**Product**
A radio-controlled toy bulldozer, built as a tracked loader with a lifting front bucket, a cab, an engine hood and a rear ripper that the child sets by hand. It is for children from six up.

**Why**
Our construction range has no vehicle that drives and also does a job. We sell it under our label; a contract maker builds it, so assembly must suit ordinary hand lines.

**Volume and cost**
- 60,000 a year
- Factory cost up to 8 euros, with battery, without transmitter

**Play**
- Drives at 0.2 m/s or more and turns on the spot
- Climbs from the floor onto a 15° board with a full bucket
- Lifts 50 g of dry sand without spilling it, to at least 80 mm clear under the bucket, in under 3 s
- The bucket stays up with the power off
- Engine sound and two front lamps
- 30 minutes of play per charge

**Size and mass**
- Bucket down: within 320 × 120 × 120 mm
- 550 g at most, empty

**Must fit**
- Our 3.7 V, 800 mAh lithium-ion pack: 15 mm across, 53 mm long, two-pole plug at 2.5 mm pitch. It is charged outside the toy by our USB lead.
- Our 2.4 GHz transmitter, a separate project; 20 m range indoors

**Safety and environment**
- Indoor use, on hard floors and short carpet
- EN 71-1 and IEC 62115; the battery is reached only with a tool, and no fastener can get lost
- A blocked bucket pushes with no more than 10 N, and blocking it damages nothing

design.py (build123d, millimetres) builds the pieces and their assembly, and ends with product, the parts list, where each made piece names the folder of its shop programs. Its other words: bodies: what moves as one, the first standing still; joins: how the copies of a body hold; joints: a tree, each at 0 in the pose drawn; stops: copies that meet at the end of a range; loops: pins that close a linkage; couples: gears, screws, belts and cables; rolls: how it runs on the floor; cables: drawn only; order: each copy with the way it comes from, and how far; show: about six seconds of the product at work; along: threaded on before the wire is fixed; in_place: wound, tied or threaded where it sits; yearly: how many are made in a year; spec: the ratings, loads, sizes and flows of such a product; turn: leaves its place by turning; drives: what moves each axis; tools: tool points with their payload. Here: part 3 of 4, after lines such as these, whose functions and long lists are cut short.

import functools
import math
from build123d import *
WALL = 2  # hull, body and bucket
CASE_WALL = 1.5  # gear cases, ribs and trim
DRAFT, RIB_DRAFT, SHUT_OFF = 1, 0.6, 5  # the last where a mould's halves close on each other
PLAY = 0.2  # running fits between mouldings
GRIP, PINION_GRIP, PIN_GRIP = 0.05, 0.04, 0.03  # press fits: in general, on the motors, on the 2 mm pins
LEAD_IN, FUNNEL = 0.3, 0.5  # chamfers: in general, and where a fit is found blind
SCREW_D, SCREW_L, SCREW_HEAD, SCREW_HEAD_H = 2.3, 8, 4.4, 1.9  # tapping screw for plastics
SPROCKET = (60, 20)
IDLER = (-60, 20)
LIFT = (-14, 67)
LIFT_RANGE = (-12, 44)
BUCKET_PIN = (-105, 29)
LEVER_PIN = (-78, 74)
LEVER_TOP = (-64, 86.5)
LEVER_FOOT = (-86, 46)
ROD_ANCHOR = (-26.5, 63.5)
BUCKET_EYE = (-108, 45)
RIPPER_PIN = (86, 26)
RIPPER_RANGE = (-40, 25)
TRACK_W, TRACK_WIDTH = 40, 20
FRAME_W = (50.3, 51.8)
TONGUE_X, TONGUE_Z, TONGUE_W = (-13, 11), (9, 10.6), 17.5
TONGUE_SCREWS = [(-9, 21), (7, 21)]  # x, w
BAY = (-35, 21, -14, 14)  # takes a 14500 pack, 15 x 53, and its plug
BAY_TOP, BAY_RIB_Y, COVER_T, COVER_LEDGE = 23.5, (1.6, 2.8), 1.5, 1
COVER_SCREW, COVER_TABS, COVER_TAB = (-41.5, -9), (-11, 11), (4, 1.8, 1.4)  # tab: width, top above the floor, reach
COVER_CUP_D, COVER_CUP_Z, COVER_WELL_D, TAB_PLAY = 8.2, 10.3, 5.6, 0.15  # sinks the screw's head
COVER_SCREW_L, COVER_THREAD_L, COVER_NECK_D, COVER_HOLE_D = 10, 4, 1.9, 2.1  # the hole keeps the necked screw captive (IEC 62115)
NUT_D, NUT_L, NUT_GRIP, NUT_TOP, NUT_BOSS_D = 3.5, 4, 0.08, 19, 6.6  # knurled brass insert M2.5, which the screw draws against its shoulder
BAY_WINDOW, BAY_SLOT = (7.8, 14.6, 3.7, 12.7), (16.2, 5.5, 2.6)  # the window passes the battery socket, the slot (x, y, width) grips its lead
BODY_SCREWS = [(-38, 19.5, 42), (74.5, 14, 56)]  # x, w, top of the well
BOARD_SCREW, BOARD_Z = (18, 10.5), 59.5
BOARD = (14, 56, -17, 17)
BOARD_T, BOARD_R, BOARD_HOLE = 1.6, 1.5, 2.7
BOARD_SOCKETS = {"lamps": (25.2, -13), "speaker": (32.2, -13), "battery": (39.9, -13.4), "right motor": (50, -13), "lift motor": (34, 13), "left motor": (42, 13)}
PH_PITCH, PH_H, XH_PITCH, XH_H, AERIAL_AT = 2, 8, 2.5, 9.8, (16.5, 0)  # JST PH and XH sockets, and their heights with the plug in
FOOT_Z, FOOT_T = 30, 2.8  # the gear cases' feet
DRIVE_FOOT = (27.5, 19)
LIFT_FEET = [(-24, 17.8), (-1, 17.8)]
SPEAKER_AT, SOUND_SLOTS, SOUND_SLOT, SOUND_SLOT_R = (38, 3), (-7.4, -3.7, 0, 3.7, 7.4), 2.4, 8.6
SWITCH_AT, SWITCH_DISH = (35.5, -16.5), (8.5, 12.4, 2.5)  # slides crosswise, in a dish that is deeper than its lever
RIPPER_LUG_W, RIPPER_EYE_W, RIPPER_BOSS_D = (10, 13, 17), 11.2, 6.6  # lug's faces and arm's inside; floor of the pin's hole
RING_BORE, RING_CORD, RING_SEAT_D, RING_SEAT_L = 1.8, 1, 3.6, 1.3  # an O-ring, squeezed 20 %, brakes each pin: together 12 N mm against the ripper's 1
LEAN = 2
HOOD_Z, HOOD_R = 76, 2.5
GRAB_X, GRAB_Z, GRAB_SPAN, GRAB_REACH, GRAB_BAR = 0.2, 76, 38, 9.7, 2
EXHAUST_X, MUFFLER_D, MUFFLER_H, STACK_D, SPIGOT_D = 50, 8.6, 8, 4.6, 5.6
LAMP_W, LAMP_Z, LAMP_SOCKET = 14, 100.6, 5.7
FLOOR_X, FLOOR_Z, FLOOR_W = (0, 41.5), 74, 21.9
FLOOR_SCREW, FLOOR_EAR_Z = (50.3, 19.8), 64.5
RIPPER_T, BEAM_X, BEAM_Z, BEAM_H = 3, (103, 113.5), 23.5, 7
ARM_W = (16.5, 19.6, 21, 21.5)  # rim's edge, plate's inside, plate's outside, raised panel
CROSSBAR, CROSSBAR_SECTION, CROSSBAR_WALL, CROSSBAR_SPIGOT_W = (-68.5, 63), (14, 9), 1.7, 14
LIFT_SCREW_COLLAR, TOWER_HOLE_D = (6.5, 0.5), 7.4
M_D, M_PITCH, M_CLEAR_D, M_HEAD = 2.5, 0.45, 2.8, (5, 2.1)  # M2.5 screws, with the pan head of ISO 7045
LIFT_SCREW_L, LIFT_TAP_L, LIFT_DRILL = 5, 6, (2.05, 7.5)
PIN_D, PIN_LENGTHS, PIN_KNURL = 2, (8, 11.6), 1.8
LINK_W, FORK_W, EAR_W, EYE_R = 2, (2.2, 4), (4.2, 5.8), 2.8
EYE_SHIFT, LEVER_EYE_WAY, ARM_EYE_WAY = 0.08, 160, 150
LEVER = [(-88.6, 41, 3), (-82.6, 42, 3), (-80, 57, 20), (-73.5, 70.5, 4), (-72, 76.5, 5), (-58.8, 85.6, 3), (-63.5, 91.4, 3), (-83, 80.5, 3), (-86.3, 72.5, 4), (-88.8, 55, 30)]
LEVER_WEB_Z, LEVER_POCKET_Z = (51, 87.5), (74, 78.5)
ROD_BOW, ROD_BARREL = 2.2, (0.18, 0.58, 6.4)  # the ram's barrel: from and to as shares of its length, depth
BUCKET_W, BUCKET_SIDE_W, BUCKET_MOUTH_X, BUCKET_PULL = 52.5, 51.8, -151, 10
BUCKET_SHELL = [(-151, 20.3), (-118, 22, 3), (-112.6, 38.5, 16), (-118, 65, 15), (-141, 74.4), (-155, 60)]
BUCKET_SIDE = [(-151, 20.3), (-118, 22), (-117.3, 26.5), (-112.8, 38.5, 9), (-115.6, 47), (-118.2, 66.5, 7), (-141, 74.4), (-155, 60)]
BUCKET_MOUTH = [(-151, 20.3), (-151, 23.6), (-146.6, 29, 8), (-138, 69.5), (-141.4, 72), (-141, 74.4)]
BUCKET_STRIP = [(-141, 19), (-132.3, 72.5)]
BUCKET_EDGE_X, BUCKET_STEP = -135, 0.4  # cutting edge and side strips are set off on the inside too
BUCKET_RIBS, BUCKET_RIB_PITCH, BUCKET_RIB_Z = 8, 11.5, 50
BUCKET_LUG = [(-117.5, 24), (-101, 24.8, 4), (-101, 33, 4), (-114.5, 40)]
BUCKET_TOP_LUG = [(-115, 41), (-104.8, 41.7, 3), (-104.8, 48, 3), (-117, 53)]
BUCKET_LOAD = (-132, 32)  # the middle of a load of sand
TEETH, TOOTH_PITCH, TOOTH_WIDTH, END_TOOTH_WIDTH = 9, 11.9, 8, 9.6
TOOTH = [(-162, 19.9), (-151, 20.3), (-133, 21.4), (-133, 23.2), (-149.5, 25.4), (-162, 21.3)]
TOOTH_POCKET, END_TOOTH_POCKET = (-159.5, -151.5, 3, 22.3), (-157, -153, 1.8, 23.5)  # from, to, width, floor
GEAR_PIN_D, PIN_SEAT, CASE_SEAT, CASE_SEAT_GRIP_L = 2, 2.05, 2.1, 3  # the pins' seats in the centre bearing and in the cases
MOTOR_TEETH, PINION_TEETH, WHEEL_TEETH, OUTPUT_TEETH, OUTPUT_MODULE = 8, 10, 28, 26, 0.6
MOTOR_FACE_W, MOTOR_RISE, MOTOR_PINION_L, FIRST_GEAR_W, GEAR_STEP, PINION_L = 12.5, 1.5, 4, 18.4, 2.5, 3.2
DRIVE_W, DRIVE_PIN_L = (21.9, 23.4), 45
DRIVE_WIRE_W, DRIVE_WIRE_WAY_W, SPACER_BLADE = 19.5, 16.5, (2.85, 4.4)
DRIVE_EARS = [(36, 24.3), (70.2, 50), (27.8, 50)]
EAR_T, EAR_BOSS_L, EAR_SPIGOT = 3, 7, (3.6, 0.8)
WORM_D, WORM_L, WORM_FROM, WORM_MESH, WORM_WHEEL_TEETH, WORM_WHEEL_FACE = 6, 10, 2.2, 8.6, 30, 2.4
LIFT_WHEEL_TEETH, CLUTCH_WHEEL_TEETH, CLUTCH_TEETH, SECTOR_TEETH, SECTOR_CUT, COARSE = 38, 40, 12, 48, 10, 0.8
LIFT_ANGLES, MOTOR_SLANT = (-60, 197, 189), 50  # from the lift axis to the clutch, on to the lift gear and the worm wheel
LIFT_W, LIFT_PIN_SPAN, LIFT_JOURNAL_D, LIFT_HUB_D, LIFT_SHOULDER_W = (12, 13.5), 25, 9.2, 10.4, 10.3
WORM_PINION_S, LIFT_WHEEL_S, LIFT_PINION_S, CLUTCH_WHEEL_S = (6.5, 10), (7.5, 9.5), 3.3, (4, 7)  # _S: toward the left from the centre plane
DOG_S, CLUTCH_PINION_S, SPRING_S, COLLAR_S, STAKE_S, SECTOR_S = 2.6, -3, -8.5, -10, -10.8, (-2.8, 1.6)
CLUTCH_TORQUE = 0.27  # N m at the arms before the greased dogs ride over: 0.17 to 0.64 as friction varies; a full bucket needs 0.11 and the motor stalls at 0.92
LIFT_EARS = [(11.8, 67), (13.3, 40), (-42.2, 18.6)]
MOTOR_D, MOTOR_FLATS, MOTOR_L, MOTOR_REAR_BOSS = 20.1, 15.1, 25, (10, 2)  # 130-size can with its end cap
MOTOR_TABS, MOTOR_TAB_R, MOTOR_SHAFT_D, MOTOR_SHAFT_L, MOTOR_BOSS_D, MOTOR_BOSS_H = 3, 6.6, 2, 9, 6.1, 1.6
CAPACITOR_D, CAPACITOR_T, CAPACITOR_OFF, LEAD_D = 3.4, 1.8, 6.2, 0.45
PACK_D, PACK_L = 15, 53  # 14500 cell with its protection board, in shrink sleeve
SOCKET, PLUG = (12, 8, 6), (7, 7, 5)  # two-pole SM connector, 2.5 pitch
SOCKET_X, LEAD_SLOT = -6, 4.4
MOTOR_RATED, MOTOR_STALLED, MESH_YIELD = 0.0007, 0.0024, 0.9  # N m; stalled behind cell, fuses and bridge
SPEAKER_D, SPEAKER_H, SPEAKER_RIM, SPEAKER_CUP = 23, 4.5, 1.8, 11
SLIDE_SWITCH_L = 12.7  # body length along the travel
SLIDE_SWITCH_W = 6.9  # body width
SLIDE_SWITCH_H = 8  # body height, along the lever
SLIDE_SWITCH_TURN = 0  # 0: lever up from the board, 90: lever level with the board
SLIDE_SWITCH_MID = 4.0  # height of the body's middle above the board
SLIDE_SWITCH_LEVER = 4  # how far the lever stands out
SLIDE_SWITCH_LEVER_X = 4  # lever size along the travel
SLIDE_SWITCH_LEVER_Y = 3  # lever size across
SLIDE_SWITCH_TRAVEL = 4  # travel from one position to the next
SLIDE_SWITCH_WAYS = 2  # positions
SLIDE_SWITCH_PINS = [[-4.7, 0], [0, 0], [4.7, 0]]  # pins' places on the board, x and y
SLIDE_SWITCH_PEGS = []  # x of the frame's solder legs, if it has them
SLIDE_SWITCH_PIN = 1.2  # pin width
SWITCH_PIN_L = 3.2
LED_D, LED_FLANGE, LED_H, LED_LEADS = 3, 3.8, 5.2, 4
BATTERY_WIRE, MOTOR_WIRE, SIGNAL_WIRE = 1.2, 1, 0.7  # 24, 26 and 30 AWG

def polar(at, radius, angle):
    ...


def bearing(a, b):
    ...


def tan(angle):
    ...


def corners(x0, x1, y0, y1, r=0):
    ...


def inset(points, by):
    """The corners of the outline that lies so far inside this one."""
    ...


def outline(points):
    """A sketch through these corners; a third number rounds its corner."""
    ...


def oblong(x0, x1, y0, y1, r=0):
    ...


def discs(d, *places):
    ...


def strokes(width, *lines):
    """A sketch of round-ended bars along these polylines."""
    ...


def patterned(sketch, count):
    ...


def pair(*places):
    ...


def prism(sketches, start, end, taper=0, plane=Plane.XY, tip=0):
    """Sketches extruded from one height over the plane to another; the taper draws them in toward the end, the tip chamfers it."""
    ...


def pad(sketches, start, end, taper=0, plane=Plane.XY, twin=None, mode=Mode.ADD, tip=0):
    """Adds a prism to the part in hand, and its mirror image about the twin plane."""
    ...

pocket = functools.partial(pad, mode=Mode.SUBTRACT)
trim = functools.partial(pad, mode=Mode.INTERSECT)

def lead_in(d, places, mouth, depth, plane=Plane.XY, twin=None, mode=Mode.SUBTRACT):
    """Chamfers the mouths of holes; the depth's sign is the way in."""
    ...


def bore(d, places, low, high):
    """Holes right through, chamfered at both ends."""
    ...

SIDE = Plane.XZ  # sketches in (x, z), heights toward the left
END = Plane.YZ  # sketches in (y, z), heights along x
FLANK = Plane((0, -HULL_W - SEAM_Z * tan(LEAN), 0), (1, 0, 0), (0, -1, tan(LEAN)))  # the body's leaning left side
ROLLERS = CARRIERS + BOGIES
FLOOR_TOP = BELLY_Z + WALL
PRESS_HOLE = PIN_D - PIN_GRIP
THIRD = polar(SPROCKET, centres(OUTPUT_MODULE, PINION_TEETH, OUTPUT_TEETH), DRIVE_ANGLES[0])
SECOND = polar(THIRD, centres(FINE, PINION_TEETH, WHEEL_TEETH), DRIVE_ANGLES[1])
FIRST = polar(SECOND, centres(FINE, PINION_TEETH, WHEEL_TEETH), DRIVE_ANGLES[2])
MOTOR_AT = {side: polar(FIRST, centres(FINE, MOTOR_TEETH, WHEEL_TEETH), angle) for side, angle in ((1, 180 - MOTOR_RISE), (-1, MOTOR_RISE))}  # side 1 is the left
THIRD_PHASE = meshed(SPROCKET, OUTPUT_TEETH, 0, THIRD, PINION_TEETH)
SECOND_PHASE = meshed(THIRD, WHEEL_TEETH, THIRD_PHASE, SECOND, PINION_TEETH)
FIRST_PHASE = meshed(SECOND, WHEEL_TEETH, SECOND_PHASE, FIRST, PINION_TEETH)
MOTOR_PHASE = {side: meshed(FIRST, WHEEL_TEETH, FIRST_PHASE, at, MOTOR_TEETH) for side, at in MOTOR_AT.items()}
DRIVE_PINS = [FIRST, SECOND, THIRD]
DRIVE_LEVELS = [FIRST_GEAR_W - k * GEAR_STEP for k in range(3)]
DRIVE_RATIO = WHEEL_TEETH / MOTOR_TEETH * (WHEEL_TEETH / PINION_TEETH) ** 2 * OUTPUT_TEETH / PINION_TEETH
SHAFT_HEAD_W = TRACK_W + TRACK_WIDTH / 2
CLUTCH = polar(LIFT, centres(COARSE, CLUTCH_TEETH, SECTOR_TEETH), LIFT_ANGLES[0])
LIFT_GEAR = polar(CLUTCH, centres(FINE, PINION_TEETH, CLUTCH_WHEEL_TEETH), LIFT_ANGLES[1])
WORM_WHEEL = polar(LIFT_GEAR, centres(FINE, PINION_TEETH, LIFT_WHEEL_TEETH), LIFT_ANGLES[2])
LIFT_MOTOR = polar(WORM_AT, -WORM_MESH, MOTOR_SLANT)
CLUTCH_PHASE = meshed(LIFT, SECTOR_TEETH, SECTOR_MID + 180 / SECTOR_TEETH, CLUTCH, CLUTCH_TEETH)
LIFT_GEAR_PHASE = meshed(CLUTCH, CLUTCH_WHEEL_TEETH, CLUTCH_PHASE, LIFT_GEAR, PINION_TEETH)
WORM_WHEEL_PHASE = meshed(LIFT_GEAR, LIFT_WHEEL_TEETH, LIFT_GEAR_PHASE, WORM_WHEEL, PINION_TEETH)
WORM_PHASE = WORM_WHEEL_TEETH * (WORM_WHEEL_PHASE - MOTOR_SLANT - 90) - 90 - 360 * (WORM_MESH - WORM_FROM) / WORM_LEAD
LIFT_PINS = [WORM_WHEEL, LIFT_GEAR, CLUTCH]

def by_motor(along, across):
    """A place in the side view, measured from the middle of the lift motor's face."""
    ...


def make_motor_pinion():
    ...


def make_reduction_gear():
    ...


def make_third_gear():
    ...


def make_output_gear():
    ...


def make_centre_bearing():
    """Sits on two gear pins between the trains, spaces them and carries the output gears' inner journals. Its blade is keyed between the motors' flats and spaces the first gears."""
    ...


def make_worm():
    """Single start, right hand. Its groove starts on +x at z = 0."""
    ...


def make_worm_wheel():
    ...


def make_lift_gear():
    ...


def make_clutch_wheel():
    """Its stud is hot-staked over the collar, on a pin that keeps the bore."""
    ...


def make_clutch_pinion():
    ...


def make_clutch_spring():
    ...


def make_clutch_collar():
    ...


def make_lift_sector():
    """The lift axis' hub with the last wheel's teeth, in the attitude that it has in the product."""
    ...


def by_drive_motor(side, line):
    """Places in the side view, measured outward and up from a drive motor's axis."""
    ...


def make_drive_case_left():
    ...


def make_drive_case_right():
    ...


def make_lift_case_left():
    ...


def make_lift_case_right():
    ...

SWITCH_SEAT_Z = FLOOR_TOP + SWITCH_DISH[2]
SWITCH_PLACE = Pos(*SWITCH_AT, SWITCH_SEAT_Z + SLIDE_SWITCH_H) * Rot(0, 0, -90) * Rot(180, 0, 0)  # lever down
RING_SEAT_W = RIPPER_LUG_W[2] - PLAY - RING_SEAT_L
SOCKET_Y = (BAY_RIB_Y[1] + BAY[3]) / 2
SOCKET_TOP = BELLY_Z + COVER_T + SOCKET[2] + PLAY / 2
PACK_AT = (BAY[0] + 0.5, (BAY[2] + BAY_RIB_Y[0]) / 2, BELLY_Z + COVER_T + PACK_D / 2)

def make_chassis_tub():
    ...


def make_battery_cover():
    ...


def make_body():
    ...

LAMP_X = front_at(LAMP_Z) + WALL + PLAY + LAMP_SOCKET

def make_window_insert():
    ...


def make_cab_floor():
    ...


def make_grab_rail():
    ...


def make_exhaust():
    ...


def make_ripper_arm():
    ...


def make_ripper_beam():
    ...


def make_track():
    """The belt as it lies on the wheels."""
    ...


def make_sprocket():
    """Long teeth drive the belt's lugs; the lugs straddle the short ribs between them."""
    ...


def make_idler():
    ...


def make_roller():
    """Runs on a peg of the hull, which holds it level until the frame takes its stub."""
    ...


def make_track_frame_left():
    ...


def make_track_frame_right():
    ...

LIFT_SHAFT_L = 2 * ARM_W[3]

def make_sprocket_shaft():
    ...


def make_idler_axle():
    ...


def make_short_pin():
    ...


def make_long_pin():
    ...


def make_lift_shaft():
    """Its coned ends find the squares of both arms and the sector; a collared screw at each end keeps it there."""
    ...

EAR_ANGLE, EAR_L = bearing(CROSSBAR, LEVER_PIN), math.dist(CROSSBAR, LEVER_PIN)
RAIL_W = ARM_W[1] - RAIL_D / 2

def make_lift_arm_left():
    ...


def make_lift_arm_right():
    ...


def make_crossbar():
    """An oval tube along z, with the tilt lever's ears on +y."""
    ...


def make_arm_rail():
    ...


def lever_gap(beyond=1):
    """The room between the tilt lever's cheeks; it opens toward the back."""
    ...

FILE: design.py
def make_tilt_lever():
    with BuildPart() as lever:
        pad(outline(LEVER), 0, FORK_W[1], DRAFT, twin=Plane.XY, tip=LEAD_IN)
        add(lever_gap(), mode=Mode.SUBTRACT)
        with BuildPart():  # the web that joins the cheeks along their front
            pad(outline(LEVER), 0, FORK_W[1], DRAFT, twin=Plane.XY, tip=LEAD_IN)
            extrude(outline(inset(LEVER, CASE_WALL)), FORK_W[1], both=True, mode=Mode.SUBTRACT)
            trim(outline([(-95, LEVER_WEB_Z[0]), (-85, LEVER_WEB_Z[0]), LEVER_PIN, (-66, LEVER_WEB_Z[1]), (-95, LEVER_WEB_Z[1])]), -FORK_W[1], FORK_W[1])
            pocket(oblong(-95, LEVER_PIN[0], *LEVER_POCKET_Z), -FORK_W[1], FORK_W[1])
        bore(PRESS_HOLE, [LEVER_TOP, LEVER_FOOT], -FORK_W[1], FORK_W[1])
        bore(PIN_D + PLAY, [polar(LEVER_PIN, EYE_SHIFT, LEVER_EYE_WAY)], -FORK_W[1], FORK_W[1])
    return lever.part


def plain_link(a, b, line, shift):
    """Two eyes and the bar between them; the holes lie so far toward each other."""
    with BuildPart() as link:
        pad(discs(2 * EYE_R, a, b), 0, LINK_W, twin=Plane.XY, tip=FUNNEL)
        pad(strokes(2 * EYE_R - 1.4, line), 0, LINK_W - 0.6, twin=Plane.XY)
        bore(PIN_D + PLAY, [polar(a, shift, bearing(a, b)), polar(b, shift, bearing(b, a))], -LINK_W, LINK_W)
    return link.part


def make_tilt_rod():
    length, angle = math.dist(ROD_ANCHOR, LEVER_TOP), bearing(ROD_ANCHOR, LEVER_TOP)
    at = lambda share: polar(polar(ROD_ANCHOR, share * length, angle), ROD_BOW, angle - 90)
    start, end, depth = ROD_BARREL
    with BuildPart() as rod:
        add(plain_link(ROD_ANCHOR, LEVER_TOP, [ROD_ANCHOR, at(start), at(end), LEVER_TOP], -EYE_SHIFT))
        with BuildPart() as barrel:
            pad(strokes(depth, [at(start + 0.08), at(end - 0.05)]), 0, LINK_W + 0.25, twin=Plane.XY)
            chamfer(barrel.edges().group_by(Axis.Z)[0] + barrel.edges().group_by(Axis.Z)[-1], 1)
    return rod.part


def make_tilt_link():
    return plain_link(LEVER_FOOT, BUCKET_EYE, [LEVER_FOOT, BUCKET_EYE], EYE_SHIFT)


def bucket_width(w0, w1, taper=DRAFT, x=BUCKET_MOUTH_X - 20):
    """A slab between two distances from the centre plane that thins toward the bucket's back."""
    return prism(oblong(0, 90, w0, w1), x, LEVER_FOOT[0], taper, END)


def bucket_room():
    section = lambda wall: outline(inset(BUCKET_SHELL[:4] + [(-170, 86.2), (-170, 19.3)], wall))
    between = lambda wall: bucket_width(wall - BUCKET_SIDE_W - 0.5, BUCKET_SIDE_W + 0.5 - wall)
    with BuildPart() as room:
        pad([section(WALL), section(WALL - BUCKET_STEP) & oblong(-170, BUCKET_EDGE_X, 10, 30)], -BUCKET_W, BUCKET_W)
        add(between(WALL) + (between(WALL - BUCKET_STEP) & prism(outline([(-170, 10), *BUCKET_STRIP, (-170, 80)]), -BUCKET_W, BUCKET_W)), mode=Mode.INTERSECT)
    return room.part


def bucket_lug(points, w0, w1):
    with BuildPart() as lug:
        pad(outline(points), -BUCKET_W, BUCKET_W)
        add(bucket_width(w0 - 0.13, w1 + 0.13, RIB_DRAFT, BUCKET_SHELL[3][0]), mode=Mode.INTERSECT)
        cheeks = lug.faces().sort_by(Axis.Z)
        chamfer(cheeks[0].edges() + cheeks[-1].edges(), (w1 - w0) / 5)
    return lug.part


BUCKET_FORKS = [(ARM_W[0] - 2.9, ARM_W[0] - PLAY), (ARM_W[3] + PLAY, ARM_W[3] + 2.9)]


def make_bucket():
    body = lambda points: prism(outline(points), -BUCKET_W, BUCKET_W)
    ahead = [(-170, BUCKET_MOUTH[0][1]), *BUCKET_MOUTH, (-170, BUCKET_MOUTH[-1][1] + 5)]
    ribs = [(k - (BUCKET_RIBS - 1) / 2) * BUCKET_RIB_PITCH for k in range(BUCKET_RIBS // 2, BUCKET_RIBS)]
    with BuildPart() as bucket:
        add(body(BUCKET_SHELL) & bucket_width(-BUCKET_SIDE_W, BUCKET_SIDE_W))
        with BuildPart():  # side plate, cutting strip, ribs and lugs of one side
            add(body(BUCKET_SIDE) & bucket_width(BUCKET_SIDE_W - WALL - 1.5, BUCKET_SIDE_W + 0.5))
            add(body(BUCKET_SIDE) & body([(-170, 10), *BUCKET_STRIP, (-170, 80)]) & bucket_width(BUCKET_SIDE_W - WALL, BUCKET_W + 0.2, RIB_DRAFT))
            for w in ribs:
                add(body(BUCKET_SIDE) & body(corners(-135, -100, BUCKET_RIB_Z, 80)) & bucket_width(w - 0.9, w + 0.9, RIB_DRAFT, -136))
            for w0, w1 in BUCKET_FORKS:
                add(bucket_lug(BUCKET_LUG, w0, w1))
            add(bucket_lug(BUCKET_TOP_LUG, *FORK_W))
            mirror(about=Plane.XY)
        add(bucket_room(), mode=Mode.SUBTRACT)
        add(body(ahead), mode=Mode.SUBTRACT)
        for k in range(TEETH):
            end = k in (0, TEETH - 1)
            w, half = (k - (TEETH - 1) / 2) * TOOTH_PITCH, (END_TOOTH_WIDTH if end else TOOTH_WIDTH) / 2
            tip, root = TOOTH[0][0], TOOTH[1][0]
            with BuildPart():
                pad(outline([(tip, w - half + 0.9, 1.6), (root, w - half), (TOOTH[2][0] + 2, w - half), (TOOTH[2][0] + 2, w + half), (root, w + half), (tip, w + half - 0.9, 1.6)]), 0.1 - TOOTH[0][1], -TOOTH[4][1], 15, SIDE)
                add(body(TOOTH), mode=Mode.INTERSECT)
                x0, x1, width, floor = END_TOOTH_POCKET if end else TOOTH_POCKET
                pocket(oblong(x0, x1, w - width / 2, w + width / 2, 0.8), -floor, -TOOTH[4][1], -15, SIDE)
        for at, mouth in ((BUCKET_PIN, BUCKET_FORKS[1][1]), (BUCKET_EYE, FORK_W[1])):
            pocket(discs(PRESS_HOLE, at), -BUCKET_W / 2, BUCKET_W / 2)
            lead_in(PRESS_HOLE, [at], mouth + 0.1, -LEAD_IN - 0.1, twin=Plane.XY)
    return bucket.part


# ================================================================ board and bought parts
def make_receiver_board():
    with BuildPart() as board:
        pad(oblong(*BOARD, BOARD_R), 0, BOARD_T)
        pocket(discs(BOARD_HOLE, *pair(BOARD_SCREW)), 0, BOARD_T)
    return board.part


def motor_section(d):
    with BuildSketch() as section:
        Circle(d / 2)
        Rectangle(d + 1, MOTOR_FLATS + d - MOTOR_D, mode=Mode.INTERSECT)
    return section.sketch


def make_motor():
    with BuildPart() as motor:
        extrude(motor_section(MOTOR_D), -MOTOR_L)
        fillet(motor.faces().sort_by(Axis.Z)[-1].edges(), 0.9)
        pad(discs(MOTOR_BOSS_D), 0, MOTOR_BOSS_H)
        pad(discs(MOTOR_REAR_BOSS[0]), -MOTOR_L, -MOTOR_L - MOTOR_REAR_BOSS[1])
        pad(oblong(MOTOR_TAB_R - 0.2, MOTOR_TAB_R + 0.2, -1, 1), -MOTOR_L, -MOTOR_L - MOTOR_TABS, twin=END)
        pocket(discs(MOTOR_SHAFT_D + 0.04), MOTOR_BOSS_H, -2.6)
    return motor.part


def make_motor_shaft():
    with BuildPart() as shaft:
        pad(discs(MOTOR_SHAFT_D), -2.5, MOTOR_SHAFT_L)
        chamfer(shaft.edges().group_by(Axis.Z)[-1], 0.2)
    return shaft.part


CAPACITOR_Z = -MOTOR_L - 2


def make_capacitor():
    """In the motor's coordinates, with its leads on the terminals."""
    with BuildLine(Plane.XY.offset(CAPACITOR_Z)) as lead:
        FilletPolyline((1, CAPACITOR_OFF), (MOTOR_TAB_R, CAPACITOR_OFF), (MOTOR_TAB_R, 1), radius=1.5)
    with BuildPart() as capacitor:
        sweep(Plane(lead.line @ 0, z_dir=lead.line % 0) * discs(LEAD_D), lead.line)
        mirror(about=END)
        pad(discs(CAPACITOR_D, (0, CAPACITOR_Z)), -CAPACITOR_OFF - CAPACITOR_T / 2, CAPACITOR_T / 2 - CAPACITOR_OFF, plane=SIDE)
    return capacitor.part


def make_screw():
    with BuildPart() as screw:
        with BuildSketch(SIDE):
            Polygon((0, -SCREW_L), (0.25, -SCREW_L), (SCREW_D / 2, 0.8 * SCREW_D - SCREW_L), (SCREW_D / 2, 0), (SCREW_HEAD / 2, 0), (SCREW_HEAD / 2, 1.1), (1.45, SCREW_HEAD_H), (0, SCREW_HEAD_H), align=None)
        revolve(axis=Axis.Z)
        pocket(patterned(oblong(-1.2, 1.2, -0.25, 0.25), 4), SCREW_HEAD_H, 0.9)
    return screw.part


def machine_screw(length, thread_l, neck_d, collar=None):
    (head, high), seat = M_HEAD, collar[1] if collar else 0
    with BuildPart() as screw:
        with BuildSketch(SIDE):
            Polygon((0, 0), (head / 2, 0), (head / 2, seat + 0.95), (1.45, seat + high), (0, seat + high), align=None)
        revolve(axis=Axis.Z)
        pad(discs(neck_d), 0, 1 - length)
        pad(discs(M_D), thread_l - length, -length, tip=LEAD_IN)
        if collar:
            pad(discs(collar[0]), 0, seat)
        pocket(patterned(oblong(-1.3, 1.3, -0.25, 0.25), 4), seat + high, seat + 1)
    return screw.part


def make_lift_screw():
    return machine_screw(LIFT_SCREW_L, LIFT_SCREW_L, M_D, LIFT_SCREW_COLLAR)


def make_cover_screw():
    return machine_screw(COVER_SCREW_L, COVER_THREAD_L, COVER_NECK_D)


def make_cover_nut():
    with BuildPart() as nut:
        pad(discs(NUT_D), 0, -NUT_L)
        Hole(M_D / 2)
    return nut.part


def make_friction_ring():
    with BuildPart() as ring:
        Torus((RING_BORE + RING_CORD) / 2, RING_CORD / 2)
    return ring.part


def dowel(length):
    with BuildPart() as pin:
        pad(discs(GEAR_PIN_D), 0, length)
        chamfer(pin.edges().filter_by(GeomType.CIRCLE), 0.2)
    return pin.part


def make_drive_gear_pin():
    return dowel(DRIVE_PIN_L)


def make_lift_gear_pin():
    return dowel(LIFT_PIN_SPAN)


def make_battery_pack():
    with BuildPart() as pack:
        pad(discs(PACK_D), 0, PACK_L)
        fillet(pack.edges().filter_by(GeomType.CIRCLE), 1)
    return pack.part


PLUG_NOSE = corners(0.7 - PLUG[1] / 2, PLUG[1] / 2 - 0.7, 1.2 - SOCKET[2], -1.2)


def make_battery_socket():
    with BuildPart() as socket:
        Box(*SOCKET, align=(Align.MIN, Align.CENTER, Align.MAX))
        pocket(outline(inset(PLUG_NOSE, PIN_GRIP / 2)), 0, PLUG[0], plane=END)
    return socket.part


def make_battery_plug():
    with BuildPart() as plug:
        pad(oblong(-PLUG[1] / 2, PLUG[1] / 2, -(SOCKET[2] + PLUG[2]) / 2, (PLUG[2] - SOCKET[2]) / 2), 0, -PLUG[0], plane=END)
        pad(outline(PLUG_NOSE), 0, PLUG[0] - 0.5, plane=END)
    return plug.part


def make_speaker():
    """Its rim lies on z = 0; magnet and solder pads are above."""
    with BuildPart() as speaker:
        pad(discs(SPEAKER_D), 0, 1.1)
        pad(discs(SPEAKER_D - 3), 1.1, 2.7, 40)
        pad(discs(SPEAKER_CUP), 2.7, SPEAKER_H)
        pad(oblong(-SPEAKER_CUP / 2 - 2.7, -SPEAKER_CUP / 2 - 0.5, -2.5, 2.5), 2.7, 3.3)
        pocket(discs(SPEAKER_D - 2 * SPEAKER_RIM), 0, 1.6, 55)
    return speaker.part

def make_slide_switch_body():
    run = SLIDE_SWITCH_TRAVEL * (SLIDE_SWITCH_WAYS - 1)
    with BuildPart() as body:
        with Locations(Location((0, 0, SLIDE_SWITCH_MID), (SLIDE_SWITCH_TURN, 0, 0))):
            Box(SLIDE_SWITCH_L - 0.4, SLIDE_SWITCH_W - 0.4, SLIDE_SWITCH_H)  # base
            with Locations((0, 0, 0.4)):
                Box(SLIDE_SWITCH_L, SLIDE_SWITCH_W, SLIDE_SWITCH_H - 0.8)  # steel frame folded round it
            with Locations((0, 0, SLIDE_SWITCH_H / 2)):
                Box(SLIDE_SWITCH_LEVER_X + run + 0.2, SLIDE_SWITCH_LEVER_Y + 0.2, 2, mode=Mode.SUBTRACT)
        with Locations(*[(x, y, -1.2) for x, y in SLIDE_SWITCH_PINS]):
            Box(SLIDE_SWITCH_PIN, 0.4, 4)
        for x in SLIDE_SWITCH_PEGS:
            with Locations((x, 0, -1)):
                Box(0.3, 1.1, 4)
    return body.part


def make_slide_switch_lever():
    with BuildPart() as lever:  # drawn at the -x end of its travel
        with Locations(Location((-SLIDE_SWITCH_TRAVEL * (SLIDE_SWITCH_WAYS - 1) / 2, 0, SLIDE_SWITCH_MID), (SLIDE_SWITCH_TURN, 0, 0))):
            with Locations((0, 0, SLIDE_SWITCH_H / 2 - 0.95)):
                Box(SLIDE_SWITCH_LEVER_X, SLIDE_SWITCH_LEVER_Y, SLIDE_SWITCH_LEVER + 0.95, align=(Align.CENTER, Align.CENTER, Align.MIN))
    return lever.part


def make_lamp():
    with BuildPart() as lamp:
        pad(discs(LED_D), 0, LED_H)
        fillet(lamp.edges().sort_by(Axis.Z)[-1], LED_D / 2 - 0.15)
        pad(discs(LED_FLANGE), 0, 1)
        pad(oblong(-LED_D / 2, LED_D / 2, -0.25, 0.25), 0, -LED_LEADS)
    return lamp.part


# ================================================================ assembly
def flat(at=(0, 0), w=0, side=1, turn=0):
    """The place of a piece that is drawn in the side view: on an axis, so far out on a side, its z outward."""
    return SIDE.location * Pos(*at, side * w) * Rot(0, 0, turn) * Rot(0 if side > 0 else 180, 0, 0)


def world(at, y=0):
    return [at[0], y, at[1]]


SIDES = (1, -1)
UNDER = Rot(180, 0, 0)
DRIVE_MOTORS = [flat(MOTOR_AT[side], MOTOR_FACE_W, side, 90) for side in SIDES]
LIFT_MOTOR_PLACE = Plane(world(LIFT_MOTOR), (0, 1, 0), world(polar((0, 0), 1, MOTOR_SLANT))).location
MOTORS = [*DRIVE_MOTORS, LIFT_MOTOR_PLACE]
GRAB_PLACE = FLANK.location * Pos(GRAB_X, GRAB_Z)
RIGHT_FLANK = Plane((0, -FLANK.origin.Y, 0), (1, 0, 0), (0, 1, tan(LEAN))).location
SCREWS = {
    "drive case": [flat(at, EAR_T) for at in DRIVE_EARS],
    "lift case": [flat(at, EAR_T) for at in LIFT_EARS],
    "drive feet": [Pos(*at, FOOT_Z + FOOT_T) for at in pair(DRIVE_FOOT)],
    "lift feet": [Pos(*at, FOOT_Z + FOOT_T) for at in pair(*LIFT_FEET)],
    "board": [Pos(*at, BOARD_Z + BOARD_T) for at in pair(BOARD_SCREW)],
    "cab floor": [Pos(*at, FLOOR_EAR_Z) * UNDER for at in pair(FLOOR_SCREW)],
    "body": [Pos(*at, top - WALL) * UNDER for x, w, top in BODY_SCREWS for at in pair((x, w))],
    "frames": [Pos(*at, TONGUE_Z[0]) * UNDER for at in pair(*TONGUE_SCREWS)],
}

if __name__ == "__main__":
    motor, motor_shaft, capacitor, screw = make_motor(), make_motor_shaft(), make_capacitor(), make_screw()
    motor_pinion, reduction_gear, third_gear, output_gear = make_motor_pinion(), make_reduction_gear(), make_third_gear(), make_output_gear()
    track, sprocket, idler, roller = make_track(), make_sprocket(), make_idler(), make_roller()
    shaft, axle, short_pin, long_pin = make_sprocket_shaft(), make_idler_axle(), make_short_pin(), make_long_pin()
    lift_screw, friction_ring = make_lift_screw(), make_friction_ring()
    drive_pin, gear_pin, lamp = make_drive_gear_pin(), make_lift_gear_pin(), make_lamp()
    grab_rail, arm_rail, ripper_arm = make_grab_rail(), make_arm_rail(), make_ripper_arm()
    assembly = Compound(children=[
        Location() * make_chassis_tub(),  # Chassis tub-1
        Location() * make_battery_cover(),  # Battery cover-1
        Pos(*COVER_SCREW, COVER_CUP_Z - COVER_T) * UNDER * make_cover_screw(),  # Cover screw-1
        Pos(*COVER_SCREW, NUT_TOP) * make_cover_nut(),  # Cover nut-1
        Location() * make_body(),  # Body-1
        Location() * make_window_insert(),  # Window insert-1
        Location() * make_cab_floor(),  # Cab floor-1
        GRAB_PLACE * grab_rail,  # Grab rail-1
        RIGHT_FLANK * Pos(GRAB_X, -GRAB_Z) * grab_rail,  # Grab rail-2
        Pos(EXHAUST_X, 0, HOOD_Z) * make_exhaust(),  # Exhaust-1
        *[flat(w=side * (RIPPER_LUG_W[2] + RIPPER_T / 2)) * ripper_arm for side in SIDES],  # Ripper arm
        Location() * make_ripper_beam(),  # Ripper beam-1
        *[flat(RIPPER_PIN, RING_SEAT_W + RING_CORD / 2, side) * friction_ring for side in SIDES],  # Friction ring
        flat() * make_track_frame_left(),  # Track frame left-1
        flat() * make_track_frame_right(),  # Track frame right-1
        *[flat(w=side * TRACK_W) * track for side in SIDES],  # Track
        *[flat(SPROCKET, TRACK_W, side) * sprocket for side in SIDES],  # Sprocket
        *[flat(SPROCKET, SHAFT_HEAD_W, side) * shaft for side in SIDES],  # Sprocket shaft
        *[flat(IDLER, TRACK_W, side) * idler for side in SIDES],  # Idler
        *[flat(IDLER, FRAME_W[0], side) * axle for side in SIDES],  # Idler axle
        *[flat(at, TRACK_W, side) * roller for side in SIDES for at in ROLLERS],  # Roller
        flat() * make_drive_case_left(),  # Drive case left-1
        flat() * make_drive_case_right(),  # Drive case right-1
        flat() * make_centre_bearing(),  # Centre bearing-1
        *[flat(at, -DRIVE_PIN_L / 2) * drive_pin for at in DRIVE_PINS],  # Drive gear pin
        *[place * motor for place in MOTORS],  # Motor
        *[place * motor_shaft for place in MOTORS],  # Motor shaft
        *[place * capacitor for place in MOTORS],  # Suppression capacitor
        *[flat(MOTOR_AT[side], MOTOR_FACE_W + MOTOR_SHAFT_L - MOTOR_PINION_L, side, MOTOR_PHASE[side]) * motor_pinion for side in SIDES],  # Motor pinion
        *[flat(at, w, side, turn) * reduction_gear for side in SIDES for at, w, turn in zip(DRIVE_PINS, DRIVE_LEVELS, (FIRST_PHASE, SECOND_PHASE))],  # Reduction gear
        *[flat(THIRD, DRIVE_LEVELS[2], side, THIRD_PHASE) * third_gear for side in SIDES],  # Third gear
        *[flat(SPROCKET, 0, side) * output_gear for side in SIDES],  # Output gear
        flat() * make_lift_case_left(),  # Lift case left-1
        flat() * make_lift_case_right(),  # Lift case right-1
        *[flat(at, -LIFT_PIN_SPAN / 2) * gear_pin for at in LIFT_PINS],  # Lift gear pin
        LIFT_MOTOR_PLACE * Pos(0, 0, WORM_FROM) * Rot(0, 0, WORM_PHASE) * make_worm(),  # Worm-1
        flat(WORM_WHEEL, turn=WORM_WHEEL_PHASE) * make_worm_wheel(),  # Worm wheel-1
        flat(LIFT_GEAR, LIFT_WHEEL_S[0], turn=LIFT_GEAR_PHASE) * make_lift_gear(),  # Lift gear-1
        flat(CLUTCH, turn=CLUTCH_PHASE) * make_clutch_wheel(),  # Clutch wheel-1
        flat(CLUTCH, turn=CLUTCH_PHASE) * make_clutch_pinion(),  # Clutch pinion-1
        flat(CLUTCH, SPRING_S) * make_clutch_spring(),  # Clutch spring-1
        flat(CLUTCH) * make_clutch_collar(),  # Clutch collar-1
        flat(LIFT) * make_lift_sector(),  # Lift sector-1
        flat(LIFT) * make_lift_shaft(),  # Lift shaft-1
        *[flat(LIFT, LIFT_SHAFT_L / 2, side) * lift_screw for side in SIDES],  # Lift screw
        flat() * make_lift_arm_left(),  # Lift arm left-1
        flat() * make_lift_arm_right(),  # Lift arm right-1
        flat(CROSSBAR, turn=EAR_ANGLE - 90) * make_crossbar(),  # Crossbar-1
        *[flat(w=side * RAIL_W) * arm_rail for side in SIDES],  # Arm rail
        flat() * make_tilt_lever(),  # Tilt lever-1
        flat() * make_tilt_rod(),  # Tilt rod-1
        flat() * make_tilt_link(),  # Tilt link-1
        flat() * make_bucket(),  # Bucket-1
        *[flat(at, FORK_W[1]) * short_pin for at in (ROD_ANCHOR, LEVER_TOP, LEVER_FOOT, BUCKET_EYE)],  # Short pin
        *[flat(RIPPER_PIN, RIPPER_LUG_W[2] + RIPPER_T, side) * short_pin for side in SIDES],  # Short pin
        flat(LEVER_PIN, EAR_W[1] + 0.1) * long_pin,  # Long pin-1
        *[flat(BUCKET_PIN, BUCKET_FORKS[1][1], side) * long_pin for side in SIDES],  # Long pin
        Pos(0, 0, BOARD_Z) * make_receiver_board(),  # Receiver board-1
        Pos(*PACK_AT) * Rot(0, 90, 0) * make_battery_pack(),  # Battery pack-1
        Pos(SOCKET_X, SOCKET_Y, SOCKET_TOP) * make_battery_socket(),  # Battery socket-1
        Pos(SOCKET_X, SOCKET_Y, SOCKET_TOP) * make_battery_plug(),  # Battery plug-1
        Pos(*SPEAKER_AT, FLOOR_TOP) * make_speaker(),  # Speaker-1
        SWITCH_PLACE * make_slide_switch_body(),  # Power switch-1
        SWITCH_PLACE * make_slide_switch_lever(),  # Switch lever-1
        *[Plane((LAMP_X + 1, side * LAMP_W, LAMP_Z), (0, 0, 1), (-1, 0, 0)).location * lamp for side in SIDES],  # Lamp
        *[place * screw for places in SCREWS.values() for place in places],  # Screw
    ])


# ================================================================ product
YELLOW, BLACK, WHITE = "#f7a30f plastic", "#1b1b1b plastic", "#eeeae0 plastic"
NAMES = {1: "left", -1: "right"}
ROLLER_NAMES = ["rear carrier roller", "front carrier roller", "front track roller", "rear track roller"]
MOTOR_NAME = "small brushed DC motor 130, 3.7 V, 13000 rpm"
SWITCH_NAME = "slide switch SPDT, 12.7 x 6.9, 4 mm travel, lever 4"
TO_LEFT, TO_RIGHT, UP, DOWN, AHEAD, ASTERN = [0, -1, 0], [0, 1, 0], [0, 0, 1], [0, 0, -1], [-1, 0, 0], [1, 0, 0]
MOTOR_AXIS = world(polar((0, 0), 1, MOTOR_SLANT))


def made(names, material, finish, **more):
    return {name: {"folder": name.lower().replace(" ", "_"), "material": material, "finish": finish, **more} for name in names}


def thread(start, end):
    return [{"male": True, "d": M_D, "pitch": M_PITCH, "from": [0, 0, -start], "to": [0, 0, -end]}]


def copies(name, *numbers):
    return [f"{name}-{number}" for number in numbers]


def screws(where, way, travel=12):
    first = 1 + sum(len(SCREWS[key]) for key in list(SCREWS)[:list(SCREWS).index(where)])
    return put(copies("Screw", *range(first, first + len(SCREWS[where]))), way, travel)


def put(what, way=None, travel=None):
    return {"put": [what] if isinstance(what, str) else what, **({"from": way, "travel": travel} if way else {})}


def hinge(name, at, y=0, on="chassis", axis=TO_LEFT, **more):
    return {"name": name, "type": "hinge", "on": on, "moves": name, "at": world(at, y), "axis": axis, **more}


def mesh(follows, drive, ratio, *between):
    return {"follows": follows, "drive": drive, "ratio": ratio, "between": list(between)}


def at_sprocket(torque):
    return round(torque * DRIVE_RATIO * MESH_YIELD**4, 3)


def track_drive(side):
    """Bodies, joints, couples and joins of one track."""
    n, name, y, out = SIDES.index(side) + 1, NAMES[side], -side * TRACK_W, [0, -side, 0]
    first, second = copies("Reduction gear", 2 * n - 1, 2 * n)
    rollers = {f"{name} {roller}": (f"Roller-{len(ROLLERS) * (n - 1) + k + 1}", at) for k, (roller, at) in enumerate(zip(ROLLER_NAMES, ROLLERS))}
    wheels = {f"{name} idler": (f"Idler-{n}", IDLER), **rollers}
    gears = {f"{name} first gear": (first, FIRST), f"{name} second gear": (second, SECOND), f"{name} third gear": (f"Third gear-{n}", THIRD)}
    return {
        "bodies": {f"{name} sprocket": [f"Sprocket-{n}", f"Sprocket shaft-{n}", f"Output gear-{n}"], f"{name} motor": [f"Motor shaft-{n}", f"Motor pinion-{n}"],
                   **{body: [copy] for body, (copy, _) in (wheels | gears).items()}},
        "joints": [hinge(f"{name} sprocket", SPROCKET, y), hinge(f"{name} motor", MOTOR_AT[side], -side * MOTOR_FACE_W),
                   *[hinge(body, at, y) for body, (_, at) in wheels.items()], *[hinge(body, at, -side * w) for (body, (_, at)), w in zip(gears.items(), DRIVE_LEVELS)]],
        "couples": [mesh(f"{name} third gear", f"{name} sprocket", -OUTPUT_TEETH / PINION_TEETH, f"Third gear-{n}", f"Output gear-{n}"),
                    mesh(f"{name} second gear", f"{name} third gear", -WHEEL_TEETH / PINION_TEETH, second, f"Third gear-{n}"),
                    mesh(f"{name} first gear", f"{name} second gear", -WHEEL_TEETH / PINION_TEETH, first, second),
                    mesh(f"{name} motor", f"{name} first gear", -WHEEL_TEETH / MOTOR_TEETH, f"Motor pinion-{n}", first),
                    *[{"follows": body, "drive": f"{name} sprocket", "between": [copy, f"Sprocket-{n}"], "belt": f"Track-{n}"} for body, (copy, _) in wheels.items()]],
        "joins": [[f"Motor pinion-{n}", f"Motor shaft-{n}", "press"], [f"Sprocket-{n}", f"Sprocket shaft-{n}", "press"], [f"Output gear-{n}", f"Sprocket shaft-{n}", "press"],
                  [f"Idler axle-{n}", "Chassis tub-1", "press"], [f"Grab rail-{n}", "Body-1", "glue"], [f"Ripper arm-{n}", "Ripper beam-1", "glue"], [f"Lamp-{n}", "Window insert-1", "glue"],
                  [f"Arm rail-{n}", f"Lift arm {name}-1", "glue"], ["Crossbar-1", f"Lift arm {name}-1", "press"], [f"Long pin-{n + 1}", "Bucket-1", "press"],
                  ["Lift shaft-1", f"Lift arm {name}-1", "press"], [f"Short pin-{n + 4}", f"Ripper arm-{n}", "press"]],
        "sprocket": {"group": f"{name} sprocket", "steps": [put(f"Sprocket-{n}"), put(f"Sprocket shaft-{n}", out, 45)]},
        "order": [put([copy for copy, _ in rollers.values()], out, 30),
                  {"group": f"{name} idler", "steps": [put(f"Idler-{n}"), put(f"Idler axle-{n}", out, 30)]}, put(f"@{name} idler", out, 35),
                  put(f"Track frame {name}-1", out, 40)],
    }


def motor_unit(n, name, pinion, way, side_on):
    return {"group": name, "steps": [put([f"Motor-{n}", f"Motor shaft-{n}"]), put(pinion, way, 15), put(f"Suppression capacitor-{n}", side_on, 10)]}


def wire(d, colour, points):
    """A lead through these points, with its direction at each."""
    points = [Vector(point) for point in points]
    runs = [b - a for a, b in zip(points, points[1:])]
    ways = [runs[0], *(a / a.length**2 + b / b.length**2 for a, b in zip(runs, runs[1:])), runs[-1]]
    return {"d": d, "finish": f"{colour} plastic", "through": [["chassis", list(point), list(way.normalized())] for point, way in zip(points, ways)]}


def twin_lead(d, starts, way, ends, colours=("red", "black")):
    """Two leads side by side: each has its own points at the start and the end; a point of the way is followed by the axis along which they lie apart."""
    apart = lambda point, hand: [value + hand * d * 0.55 * (name == point[3]) for value, name in zip(point, "xyz")]
    return [wire(d, colour, [*start, *(apart(point, hand) for point in way), *end]) for colour, hand, start, end in zip(colours, (1, -1), starts, ends)]


def into_socket(use, rise, order=(1, -1)):
    """For each pole, a bow from the place where the leads rise down into its plug on the board."""
    (x, y), (pitch, height) = BOARD_SOCKETS[use], (XH_PITCH, XH_H) if use == "battery" else (PH_PITCH, PH_H)
    top, bow = BOARD_Z + BOARD_T + height, math.dist(rise, BOARD_SOCKETS[use]) / 2
    spot = lambda hand, angle: (*polar((x + hand * pitch / 2, y), bow * (1 - math.cos(math.radians(angle))), bearing((x, y), rise)), top + bow * math.sin(math.radians(angle)))
    return [[*(spot(hand, angle) for angle in (180, 135, 90, 45, 0)), (x + hand * pitch / 2, y, BOARD_Z + BOARD_T + PH_H / 2)] for hand in order]


def drive_leads(side, way, rise):
    """From a drive motor's terminals, along the fence and out through the gear case's top."""
    at = lambda out, w, up: world(by_drive_motor(side, [(out, up)])[0], side * w)
    tab_w = MOTOR_L + MOTOR_TABS - MOTOR_FACE_W - 0.3
    upper = [at(0.7, tab_w, MOTOR_TAB_R), at(0.7, 17.7, MOTOR_TAB_R + 1.2), at(0.7, DRIVE_WIRE_W, 11.5)]
    lower = [at(0.7, tab_w, -MOTOR_TAB_R), at(1.1, 18, -5.2), at(1.9, DRIVE_WIRE_W, -0.5), at(1.9, DRIVE_WIRE_W, 6), at(1.9, DRIVE_WIRE_W, 11.5)]
    return twin_lead(MOTOR_WIRE, [upper, lower][::side], way, into_socket(f"{NAMES[side]} motor", rise))


def harness():
    pole_z, switch_z, lamp_x = SOCKET_TOP - SOCKET[2] / 2, SWITCH_SEAT_Z + SLIDE_SWITCH_H + SWITCH_PIN_L, LAMP_X + LED_LEADS + 0.5
    poles = lambda *xs: [[(x, SOCKET_Y + hand * XH_PITCH / 2, pole_z) for x in xs] for hand in (1, -1)]
    lamp = lambda *ys: [[(lamp_x, y, LAMP_Z + hand * 1.2) for y in ys] for hand in (1, -1)]
    pack = [[(BAY[0] + dx, *polar(PACK_AT[1:], PACK_D / 2 + out, 20)) for out in (0, 2)] for dx in (3, 4.4)]
    switch = lambda k: [(SWITCH_AT[0], SWITCH_AT[1] - SLIDE_SWITCH_PINS[k][0], switch_z + dz) for dz in (0, 1)]
    lift_tabs = [[world(by_motor(-27.7, -1), -MOTOR_TAB_R), world(by_motor(-27.7, -3.8), -4), world(by_motor(-27.7, -5.3), 2), world(by_motor(-26.8, -5.2), 12.5)],
                 [world(by_motor(-27.7, -1), MOTOR_TAB_R), world(by_motor(-27.5, -3), 8.6), world(by_motor(-26.8, -4), 12.5)]]
    speaker = [[(SPEAKER_AT[0] - SPEAKER_CUP / 2 - 1.6, SPEAKER_AT[1] + hand * 1.5, FLOOR_TOP + z) for z in (3.3, 5)] for hand in (1, -1)]
    battery = into_socket("battery", (33.7, -17.9))
    slack = [(14, SOCKET_Y, 11.1, "y"), (17.3, SOCKET_Y, 12.2, "y"), (18.8, 8, 15.4, "y"), (17.6, 6.5, 19.2, "y"), (*BAY_SLOT[:2], 23, "y"), (*BAY_SLOT[:2], 25.5, "y")]  # lets the socket out of the bay
    service = [(12, -16, 67.5, "z"), (18, -10.5, 70, "y"), (24, -4.5, 70.3, "y"), (35, -3, 70.3, "y"), (46, -1.4, 70.3, "z"), (50, -5, 70.3, "z"), (46, -8.6, 70.3, "z"), (36, -8.6, 71, "z")]  # lets the body off the hull
    plus, minus = twin_lead(BATTERY_WIRE, poles(SOCKET_X + SOCKET[0], SOCKET_X + SOCKET[0] + 2.5), [*slack, (17.3, 3.4, 28.8, "y"), (20.5, -1.5, 29.2, "x")],
                            [[(26, -5.5, 27.6), (31.5, -9.3, 26.8), (34.6, -11.3, 25.4), *switch(0)[::-1]], [(22.4, -8, 34), (23.5, -15, 44), (27.5, -18.6, 56), (31.8, -18.1, 63), *battery[1]]])
    return [
        *twin_lead(BATTERY_WIRE, pack, [(-28.5, 7.4, 17.5, "y"), (-22, SOCKET_Y, 12.4, "y")], poles(SOCKET_X - PLUG[0] - 3, SOCKET_X - PLUG[0])), plus, minus,
        wire(BATTERY_WIRE, "red", [*switch(1), (34.4, -16.1, 25.7), (31, -14.9, 27.2), (25, -14.4, 28), (22.5, -16, 35), (25, -18.5, 47), (29.5, -18.8, 55.5), (34.2, -18.1, 63), *battery[0]]),
        *drive_leads(1, [(37.6, 18.8, 62.5, "x")], (36.9, 17.2)), *drive_leads(-1, [(58.8, -17.8, 62.5, "x")], (57, -14.6)),
        *twin_lead(MOTOR_WIRE, lift_tabs, [(-51.8, 17, 18.8, "z"), (-47.5, 17.6, 23.2, "z"), (-42.5, 15, 27, "z"), (-36, 14.4, 27.4, "z"), (-28, 12.3, 27.4, "z"), (-5, 12.3, 27.4, "z"),
                                           (6, 13.8, 28.5, "z"), (11.5, 16.5, 35, "y"), (15, 18.6, 47, "y"), (24, 19, 56, "x"), (30.4, 18.8, 62.5, "x")], into_socket("lift motor", (31.4, 18.6))),
        *twin_lead(SIGNAL_WIRE, speaker, [(29, 0, 19, "y"), (25.5, -8, 25.6, "y"), (21.3, -15.8, 31, "y"), (20.5, -18.6, 44, "x"), (24, -19, 56, "x"), (28.6, -18.4, 63, "x")], into_socket("speaker", (30, -17.6))),
        *twin_lead(SIGNAL_WIRE, lamp(-LAMP_W - 0.25, -LAMP_W - 1.5), [(7.6, -18.4, 99, "z"), (3.4, -19, 94, "y"), (1.8, -18.8, 85, "y"), (1.1, -17.3, FLOOR_Z - 0.7, "y"),
                                                                     (4.5, -17, 67.8, "y"), *service], [bow[2:] for bow in into_socket("lamps", (29.2, -9.8))], ("grey", "black")),
        *twin_lead(SIGNAL_WIRE, lamp(0.25 - LAMP_W), [], lamp(LAMP_W - 0.25), ("grey", "black")),
        wire(SIGNAL_WIRE, "white", [(*AERIAL_AT, BOARD_Z + BOARD_T), (*AERIAL_AT, 64), (18.8, 0, 68.8), (24.5, 0, 73), (31, 0, 75.2), (35.8, 0, 77.2), (36.9, 0, 80.5)]),  # the aerial
    ]


LEFT, RIGHT = (track_drive(side) for side in SIDES)

product = {
    "name": "Radio-controlled toy bulldozer (crawler loader)",
    "yearly": 60000,
    "pieces": {
        **made(["Chassis tub", "Battery cover", "Body", "Grab rail", "Ripper arm", "Ripper beam", "Track frame left", "Track frame right", "Drive case left", "Drive case right",
                "Lift case left", "Lift case right", "Lift arm left", "Lift arm right", "Crossbar", "Bucket"], "ABS", YELLOW),
        **made(["Window insert", "Cab floor", "Exhaust", "Sprocket", "Idler", "Roller", "Arm rail", "Tilt lever", "Tilt rod", "Tilt link"], "ABS", BLACK),
        **made(["Motor pinion", "Reduction gear", "Third gear", "Output gear", "Centre bearing", "Worm", "Worm wheel", "Lift gear", "Clutch pinion", "Clutch collar", "Lift sector"],
               "acetal (POM)", WHITE),
        **made(["Clutch wheel"], "acetal (POM)", WHITE, set=True),
        **made(["Track"], "rubber", "black rubber"),
        **made(["Sprocket shaft", "Idler axle", "Long pin"], "cold-heading steel C10C", "nickel"),
        **made(["Short pin"], "cold-heading steel C10C", "blackened steel"),
        **made(["Lift shaft"], "steel C45", "blackened steel"),
        **made(["Clutch spring"], "spring steel", "steel"),
        **made(["Receiver board"], "FR4", "green"),
        "Screw": {"bought": f"TAPPING {SCREW_D}x{SCREW_L}"},
        "Lift screw": {"bought": f"pan head screw with collar M{M_D}x{LIFT_SCREW_L}", "material": "steel", "finish": "blackened steel", "grams": 0.5, "threads": thread(0, LIFT_SCREW_L)},
        "Cover screw": {"bought": f"captive pan head screw M{M_D}x{COVER_SCREW_L}, thread {COVER_THREAD_L} long", "material": "steel", "finish": "zinc steel", "grams": 0.5,
                        "threads": thread(COVER_SCREW_L - COVER_THREAD_L, COVER_SCREW_L)},
        "Cover nut": {"bought": f"INSERT M{M_D}x{NUT_L}"},
        "Friction ring": {"bought": f"ORING {RING_BORE}x{RING_CORD}"},
        "Drive gear pin": {"bought": f"ISO2338 {GEAR_PIN_D}x{DRIVE_PIN_L}"},
        "Lift gear pin": {"bought": f"ISO2338 {GEAR_PIN_D}x{LIFT_PIN_SPAN}"},
        "Motor": {"bought": MOTOR_NAME, "material": "steel", "finish": "zinc steel", "grams": 16.6},
        "Motor shaft": {"bought": MOTOR_NAME, "material": "steel", "finish": "steel", "grams": 0.3},
        "Suppression capacitor": {"bought": "ceramic disc capacitor 100 nF 50 V", "material": "ceramic", "finish": "#c8782d plastic", "grams": 0.1},
        "Battery pack": {"bought": "Li-ion battery pack 14500, 3.7 V 0.8 Ah, with protection board and thermistor", "material": "steel", "finish": "#2b63c6 plastic", "grams": 22},
        "Battery plug": {"bought": "SM connector plug, 2 poles, 2.5 pitch, 3 A", "material": "PA6", "finish": BLACK, "grams": 0.4},
        "Battery socket": {"bought": "SM connector socket, 2 poles, 2.5 pitch, 3 A", "material": "PA6", "finish": BLACK, "grams": 0.5},
        "Speaker": {"bought": "speaker 23 mm, 8 ohm 0.5 W", "material": "steel", "finish": "zinc steel", "grams": 3},
        "Power switch": {"bought": SWITCH_NAME, "material": "steel", "finish": "nickel", "grams": 1.5},
        "Switch lever": {"bought": SWITCH_NAME, "material": "acetal (POM)", "finish": BLACK, "grams": 0.3},
        "Lamp": {"bought": "LED 3 mm, warm white, 3 V 20 mA", "material": "epoxy", "finish": "clear", "grams": 0.15},
    },
    "bodies": {
        "chassis": ["Chassis tub-1"],
        **LEFT["bodies"], **RIGHT["bodies"],
        "lift": ["Lift sector-1", "Lift shaft-1", *copies("Lift screw", 1, 2),
                 "Lift arm left-1", "Lift arm right-1", "Crossbar-1", *copies("Arm rail", 1, 2), "Long pin-1"],
        "bucket": ["Bucket-1", *copies("Long pin", 2, 3), "Short pin-4"],
        "ripper": ["Ripper beam-1", *copies("Ripper arm", 1, 2), *copies("Short pin", 5, 6)],
        "tilt lever": ["Tilt lever-1", *copies("Short pin", 2, 3)], "tilt rod": ["Tilt rod-1"], "tilt link": ["Tilt link-1"],
        "clutch": ["Clutch wheel-1", "Clutch pinion-1", "Clutch spring-1", "Clutch collar-1"],  # above CLUTCH_TORQUE the pinion lifts against the spring and ratchets
        "lift gear": ["Lift gear-1"], "worm wheel": ["Worm wheel-1"], "lift motor": ["Motor shaft-3", "Worm-1"], "switch": ["Switch lever-1"],
    },
    # Rails, exhaust and ripper are pegged and solvent-bonded; lamps, speaker and switch are glued in their seats. Headed shafts and pins are knurled where they are pressed.
    "joins": [
        *LEFT["joins"], *RIGHT["joins"], ["Worm-1", "Motor shaft-3", "press"], ["Clutch wheel-1", "Clutch collar-1", "stake"], ["Exhaust-1", "Body-1", "glue"],
        ["Short pin-1", "Body-1", "press"], ["Short pin-2", "Tilt lever-1", "press"], ["Short pin-3", "Tilt lever-1", "press"], ["Short pin-4", "Bucket-1", "press"],
        ["Long pin-1", "Crossbar-1", "press"], *[[f"Suppression capacitor-{n}", f"Motor-{n}", "solder"] for n in (1, 2, 3)],
        *[[f"{box} gear pin-{n}", f"{box} case right-1", "press"] for box in ("Drive", "Lift") for n in (1, 2, 3)],
        ["Lift shaft-1", "Lift sector-1", "press"], ["Cover nut-1", "Chassis tub-1", "press"], ["Speaker-1", "Chassis tub-1", "glue"], ["Power switch-1", "Chassis tub-1", "glue"],
        ["Battery plug-1", "Battery socket-1", "press"],  # held by its contacts and by a latch that isn't drawn
    ],
    "joints": [
        *LEFT["joints"], *RIGHT["joints"],
        hinge("lift", LIFT, axis=TO_RIGHT, range=list(LIFT_RANGE)),
        hinge("bucket", BUCKET_PIN, on="lift"), hinge("tilt lever", LEVER_PIN, on="lift"), hinge("tilt rod", ROD_ANCHOR), hinge("tilt link", LEVER_FOOT, on="tilt lever"),
        hinge("clutch", CLUTCH), hinge("lift gear", LIFT_GEAR), hinge("worm wheel", WORM_WHEEL), hinge("lift motor", LIFT_MOTOR, axis=MOTOR_AXIS),
        {"name": "switch", "type": "slide", "on": "chassis", "moves": "switch", "at": [*SWITCH_AT, SWITCH_SEAT_Z], "axis": TO_LEFT, "range": [0, SLIDE_SWITCH_TRAVEL]},
        hinge("ripper", RIPPER_PIN, range=list(RIPPER_RANGE), holds_by=["Friction ring-1", "Short pin-5"]),
    ],
    "loops": [{"between": ["tilt rod", "tilt lever"], "at": world(LEVER_TOP), "axis": TO_LEFT}, {"between": ["tilt link", "bucket"], "at": world(BUCKET_EYE), "axis": TO_LEFT}],
    "couples": [
        *LEFT["couples"], *RIGHT["couples"],
        mesh("clutch", "lift", SECTOR_TEETH / CLUTCH_TEETH, "Clutch pinion-1", "Lift sector-1"),
        mesh("lift gear", "clutch", -CLUTCH_WHEEL_TEETH / PINION_TEETH, "Lift gear-1", "Clutch wheel-1"),
        mesh("worm wheel", "lift gear", -LIFT_WHEEL_TEETH / PINION_TEETH, "Worm wheel-1", "Lift gear-1"),
        mesh("lift motor", "worm wheel", WORM_WHEEL_TEETH, "Worm-1", "Worm wheel-1"),
    ],
    # The sector meets a peg of each case half at once; one half is named
    "stops": [*[{"joint": "lift", "at": end, "between": ["Lift sector-1", "Lift case left-1"]} for end in LIFT_RANGE],
              *[{"joint": "switch", "at": end, "between": ["Switch lever-1", "Power switch-1"]} for end in (0, SLIDE_SWITCH_TRAVEL)],
              *[{"joint": "ripper", "at": end, "between": ["Ripper arm-1", tail]} for end, tail in zip(RIPPER_RANGE, ("Chassis tub-1", "Body-1"))]],
    # It runs on its tracks, which lie between these wheels and the floor, and steers by their difference in speed
    "rolls": {"along": AHEAD, "wheels": [["left sprocket", "Sprocket-1"], ["right sprocket", "Sprocket-2"], ["left idler", "Idler-1"], ["right idler", "Idler-2"]]},
    "drives": [*[{"joint": f"{NAMES[side]} sprocket", "by": [f"Motor-{n}", f"Motor shaft-{n}"], "rated": at_sprocket(MOTOR_RATED), "peak": at_sprocket(MOTOR_STALLED), "speed": 850}
                 for n, side in enumerate(SIDES, 1)],
               {"joint": "lift", "by": ["Motor-3", "Motor shaft-3"], "rated": CLUTCH_TORQUE, "peak": CLUTCH_TORQUE, "speed": 30}],
    "tools": [{"on": "Bucket-1", "at": world(BUCKET_LOAD), "payload_kg": 0.05}],
    # Battery rail: one Li-ion cell, 3.7 V, through the 3 A slide switch and the board's 2.5 A resettable fuse; the switch cuts every drive. Logic rail: 3 V, 30 mA, from the board's regulator.
    # Left, right and lift motor (0.5 A at rated load, 1.3 to 1.4 A stalled): each a DRV8837 bridge (1.8 A), a 0.75 A resettable fuse (warm, it holds 0.6 A and trips by 1.2 A), and a twin lead to its own socket.
    # Speaker: a MOSFET and 10 ohm. Lamps: in parallel on 33 ohm. Aerial: a quarter-wave wire that ends free in the seat's back. There are no encoders or brakes: the worm holds the arms.
    # The leads' PH and XH plugs and the hot-melt that fixes the battery lead in its slot aren't drawn
    # The controller's program, which mixes the sticks and stops the motors when the signal is lost, isn't given
    "cables": harness(),
    # Switch, battery socket and XH plug come as one finished harness, whose socket drops through the bay's window; leads are plugged in as their parts go in; gears and axles are greased
    "order": [
        put("Chassis tub-1"), put("Cover nut-1", UP, 20), put("Speaker-1", UP, 60), put(["Power switch-1", "Switch lever-1"], UP, 60),
        motor_unit(1, "left motor", "Motor pinion-1", TO_LEFT, TO_RIGHT), motor_unit(2, "right motor", "Motor pinion-2", TO_RIGHT, TO_LEFT),
        {"group": "drive gearbox", "steps": [
            put("Drive case right-1"), put(copies("Drive gear pin", 1, 2, 3), TO_LEFT, 30),
            *[put(part, TO_LEFT, 50) for part in ("Reduction gear-3", "Reduction gear-4", "Third gear-2", "Output gear-2", "Centre bearing-1", "@right motor", "@left motor",
                                                  "Output gear-1", "Third gear-1", "Reduction gear-2", "Reduction gear-1", "Drive case left-1")], screws("drive case", TO_LEFT, 30)]},
        put("@drive gearbox", UP, 60), LEFT["sprocket"], RIGHT["sprocket"],
        put("@left sprocket", TO_LEFT, 45), put("@right sprocket", TO_RIGHT, 45),  # pressed in at once, against each other; they align the gearbox before it is screwed down
        *LEFT["order"], *RIGHT["order"], screws("frames", DOWN), screws("drive feet", UP, 30),
        {"put": copies("Track", 1, 2), "in_place": "wound"},  # the endless belts are stretched on from the side, over wheels that are fast
        motor_unit(3, "lift motor", "Worm-1", MOTOR_AXIS, [-v for v in MOTOR_AXIS]),
        {"group": "clutch", "steps": [put("Clutch wheel-1"), *[put(part, TO_RIGHT, 20) for part in ("Clutch pinion-1", "Clutch spring-1", "Clutch collar-1")]]},
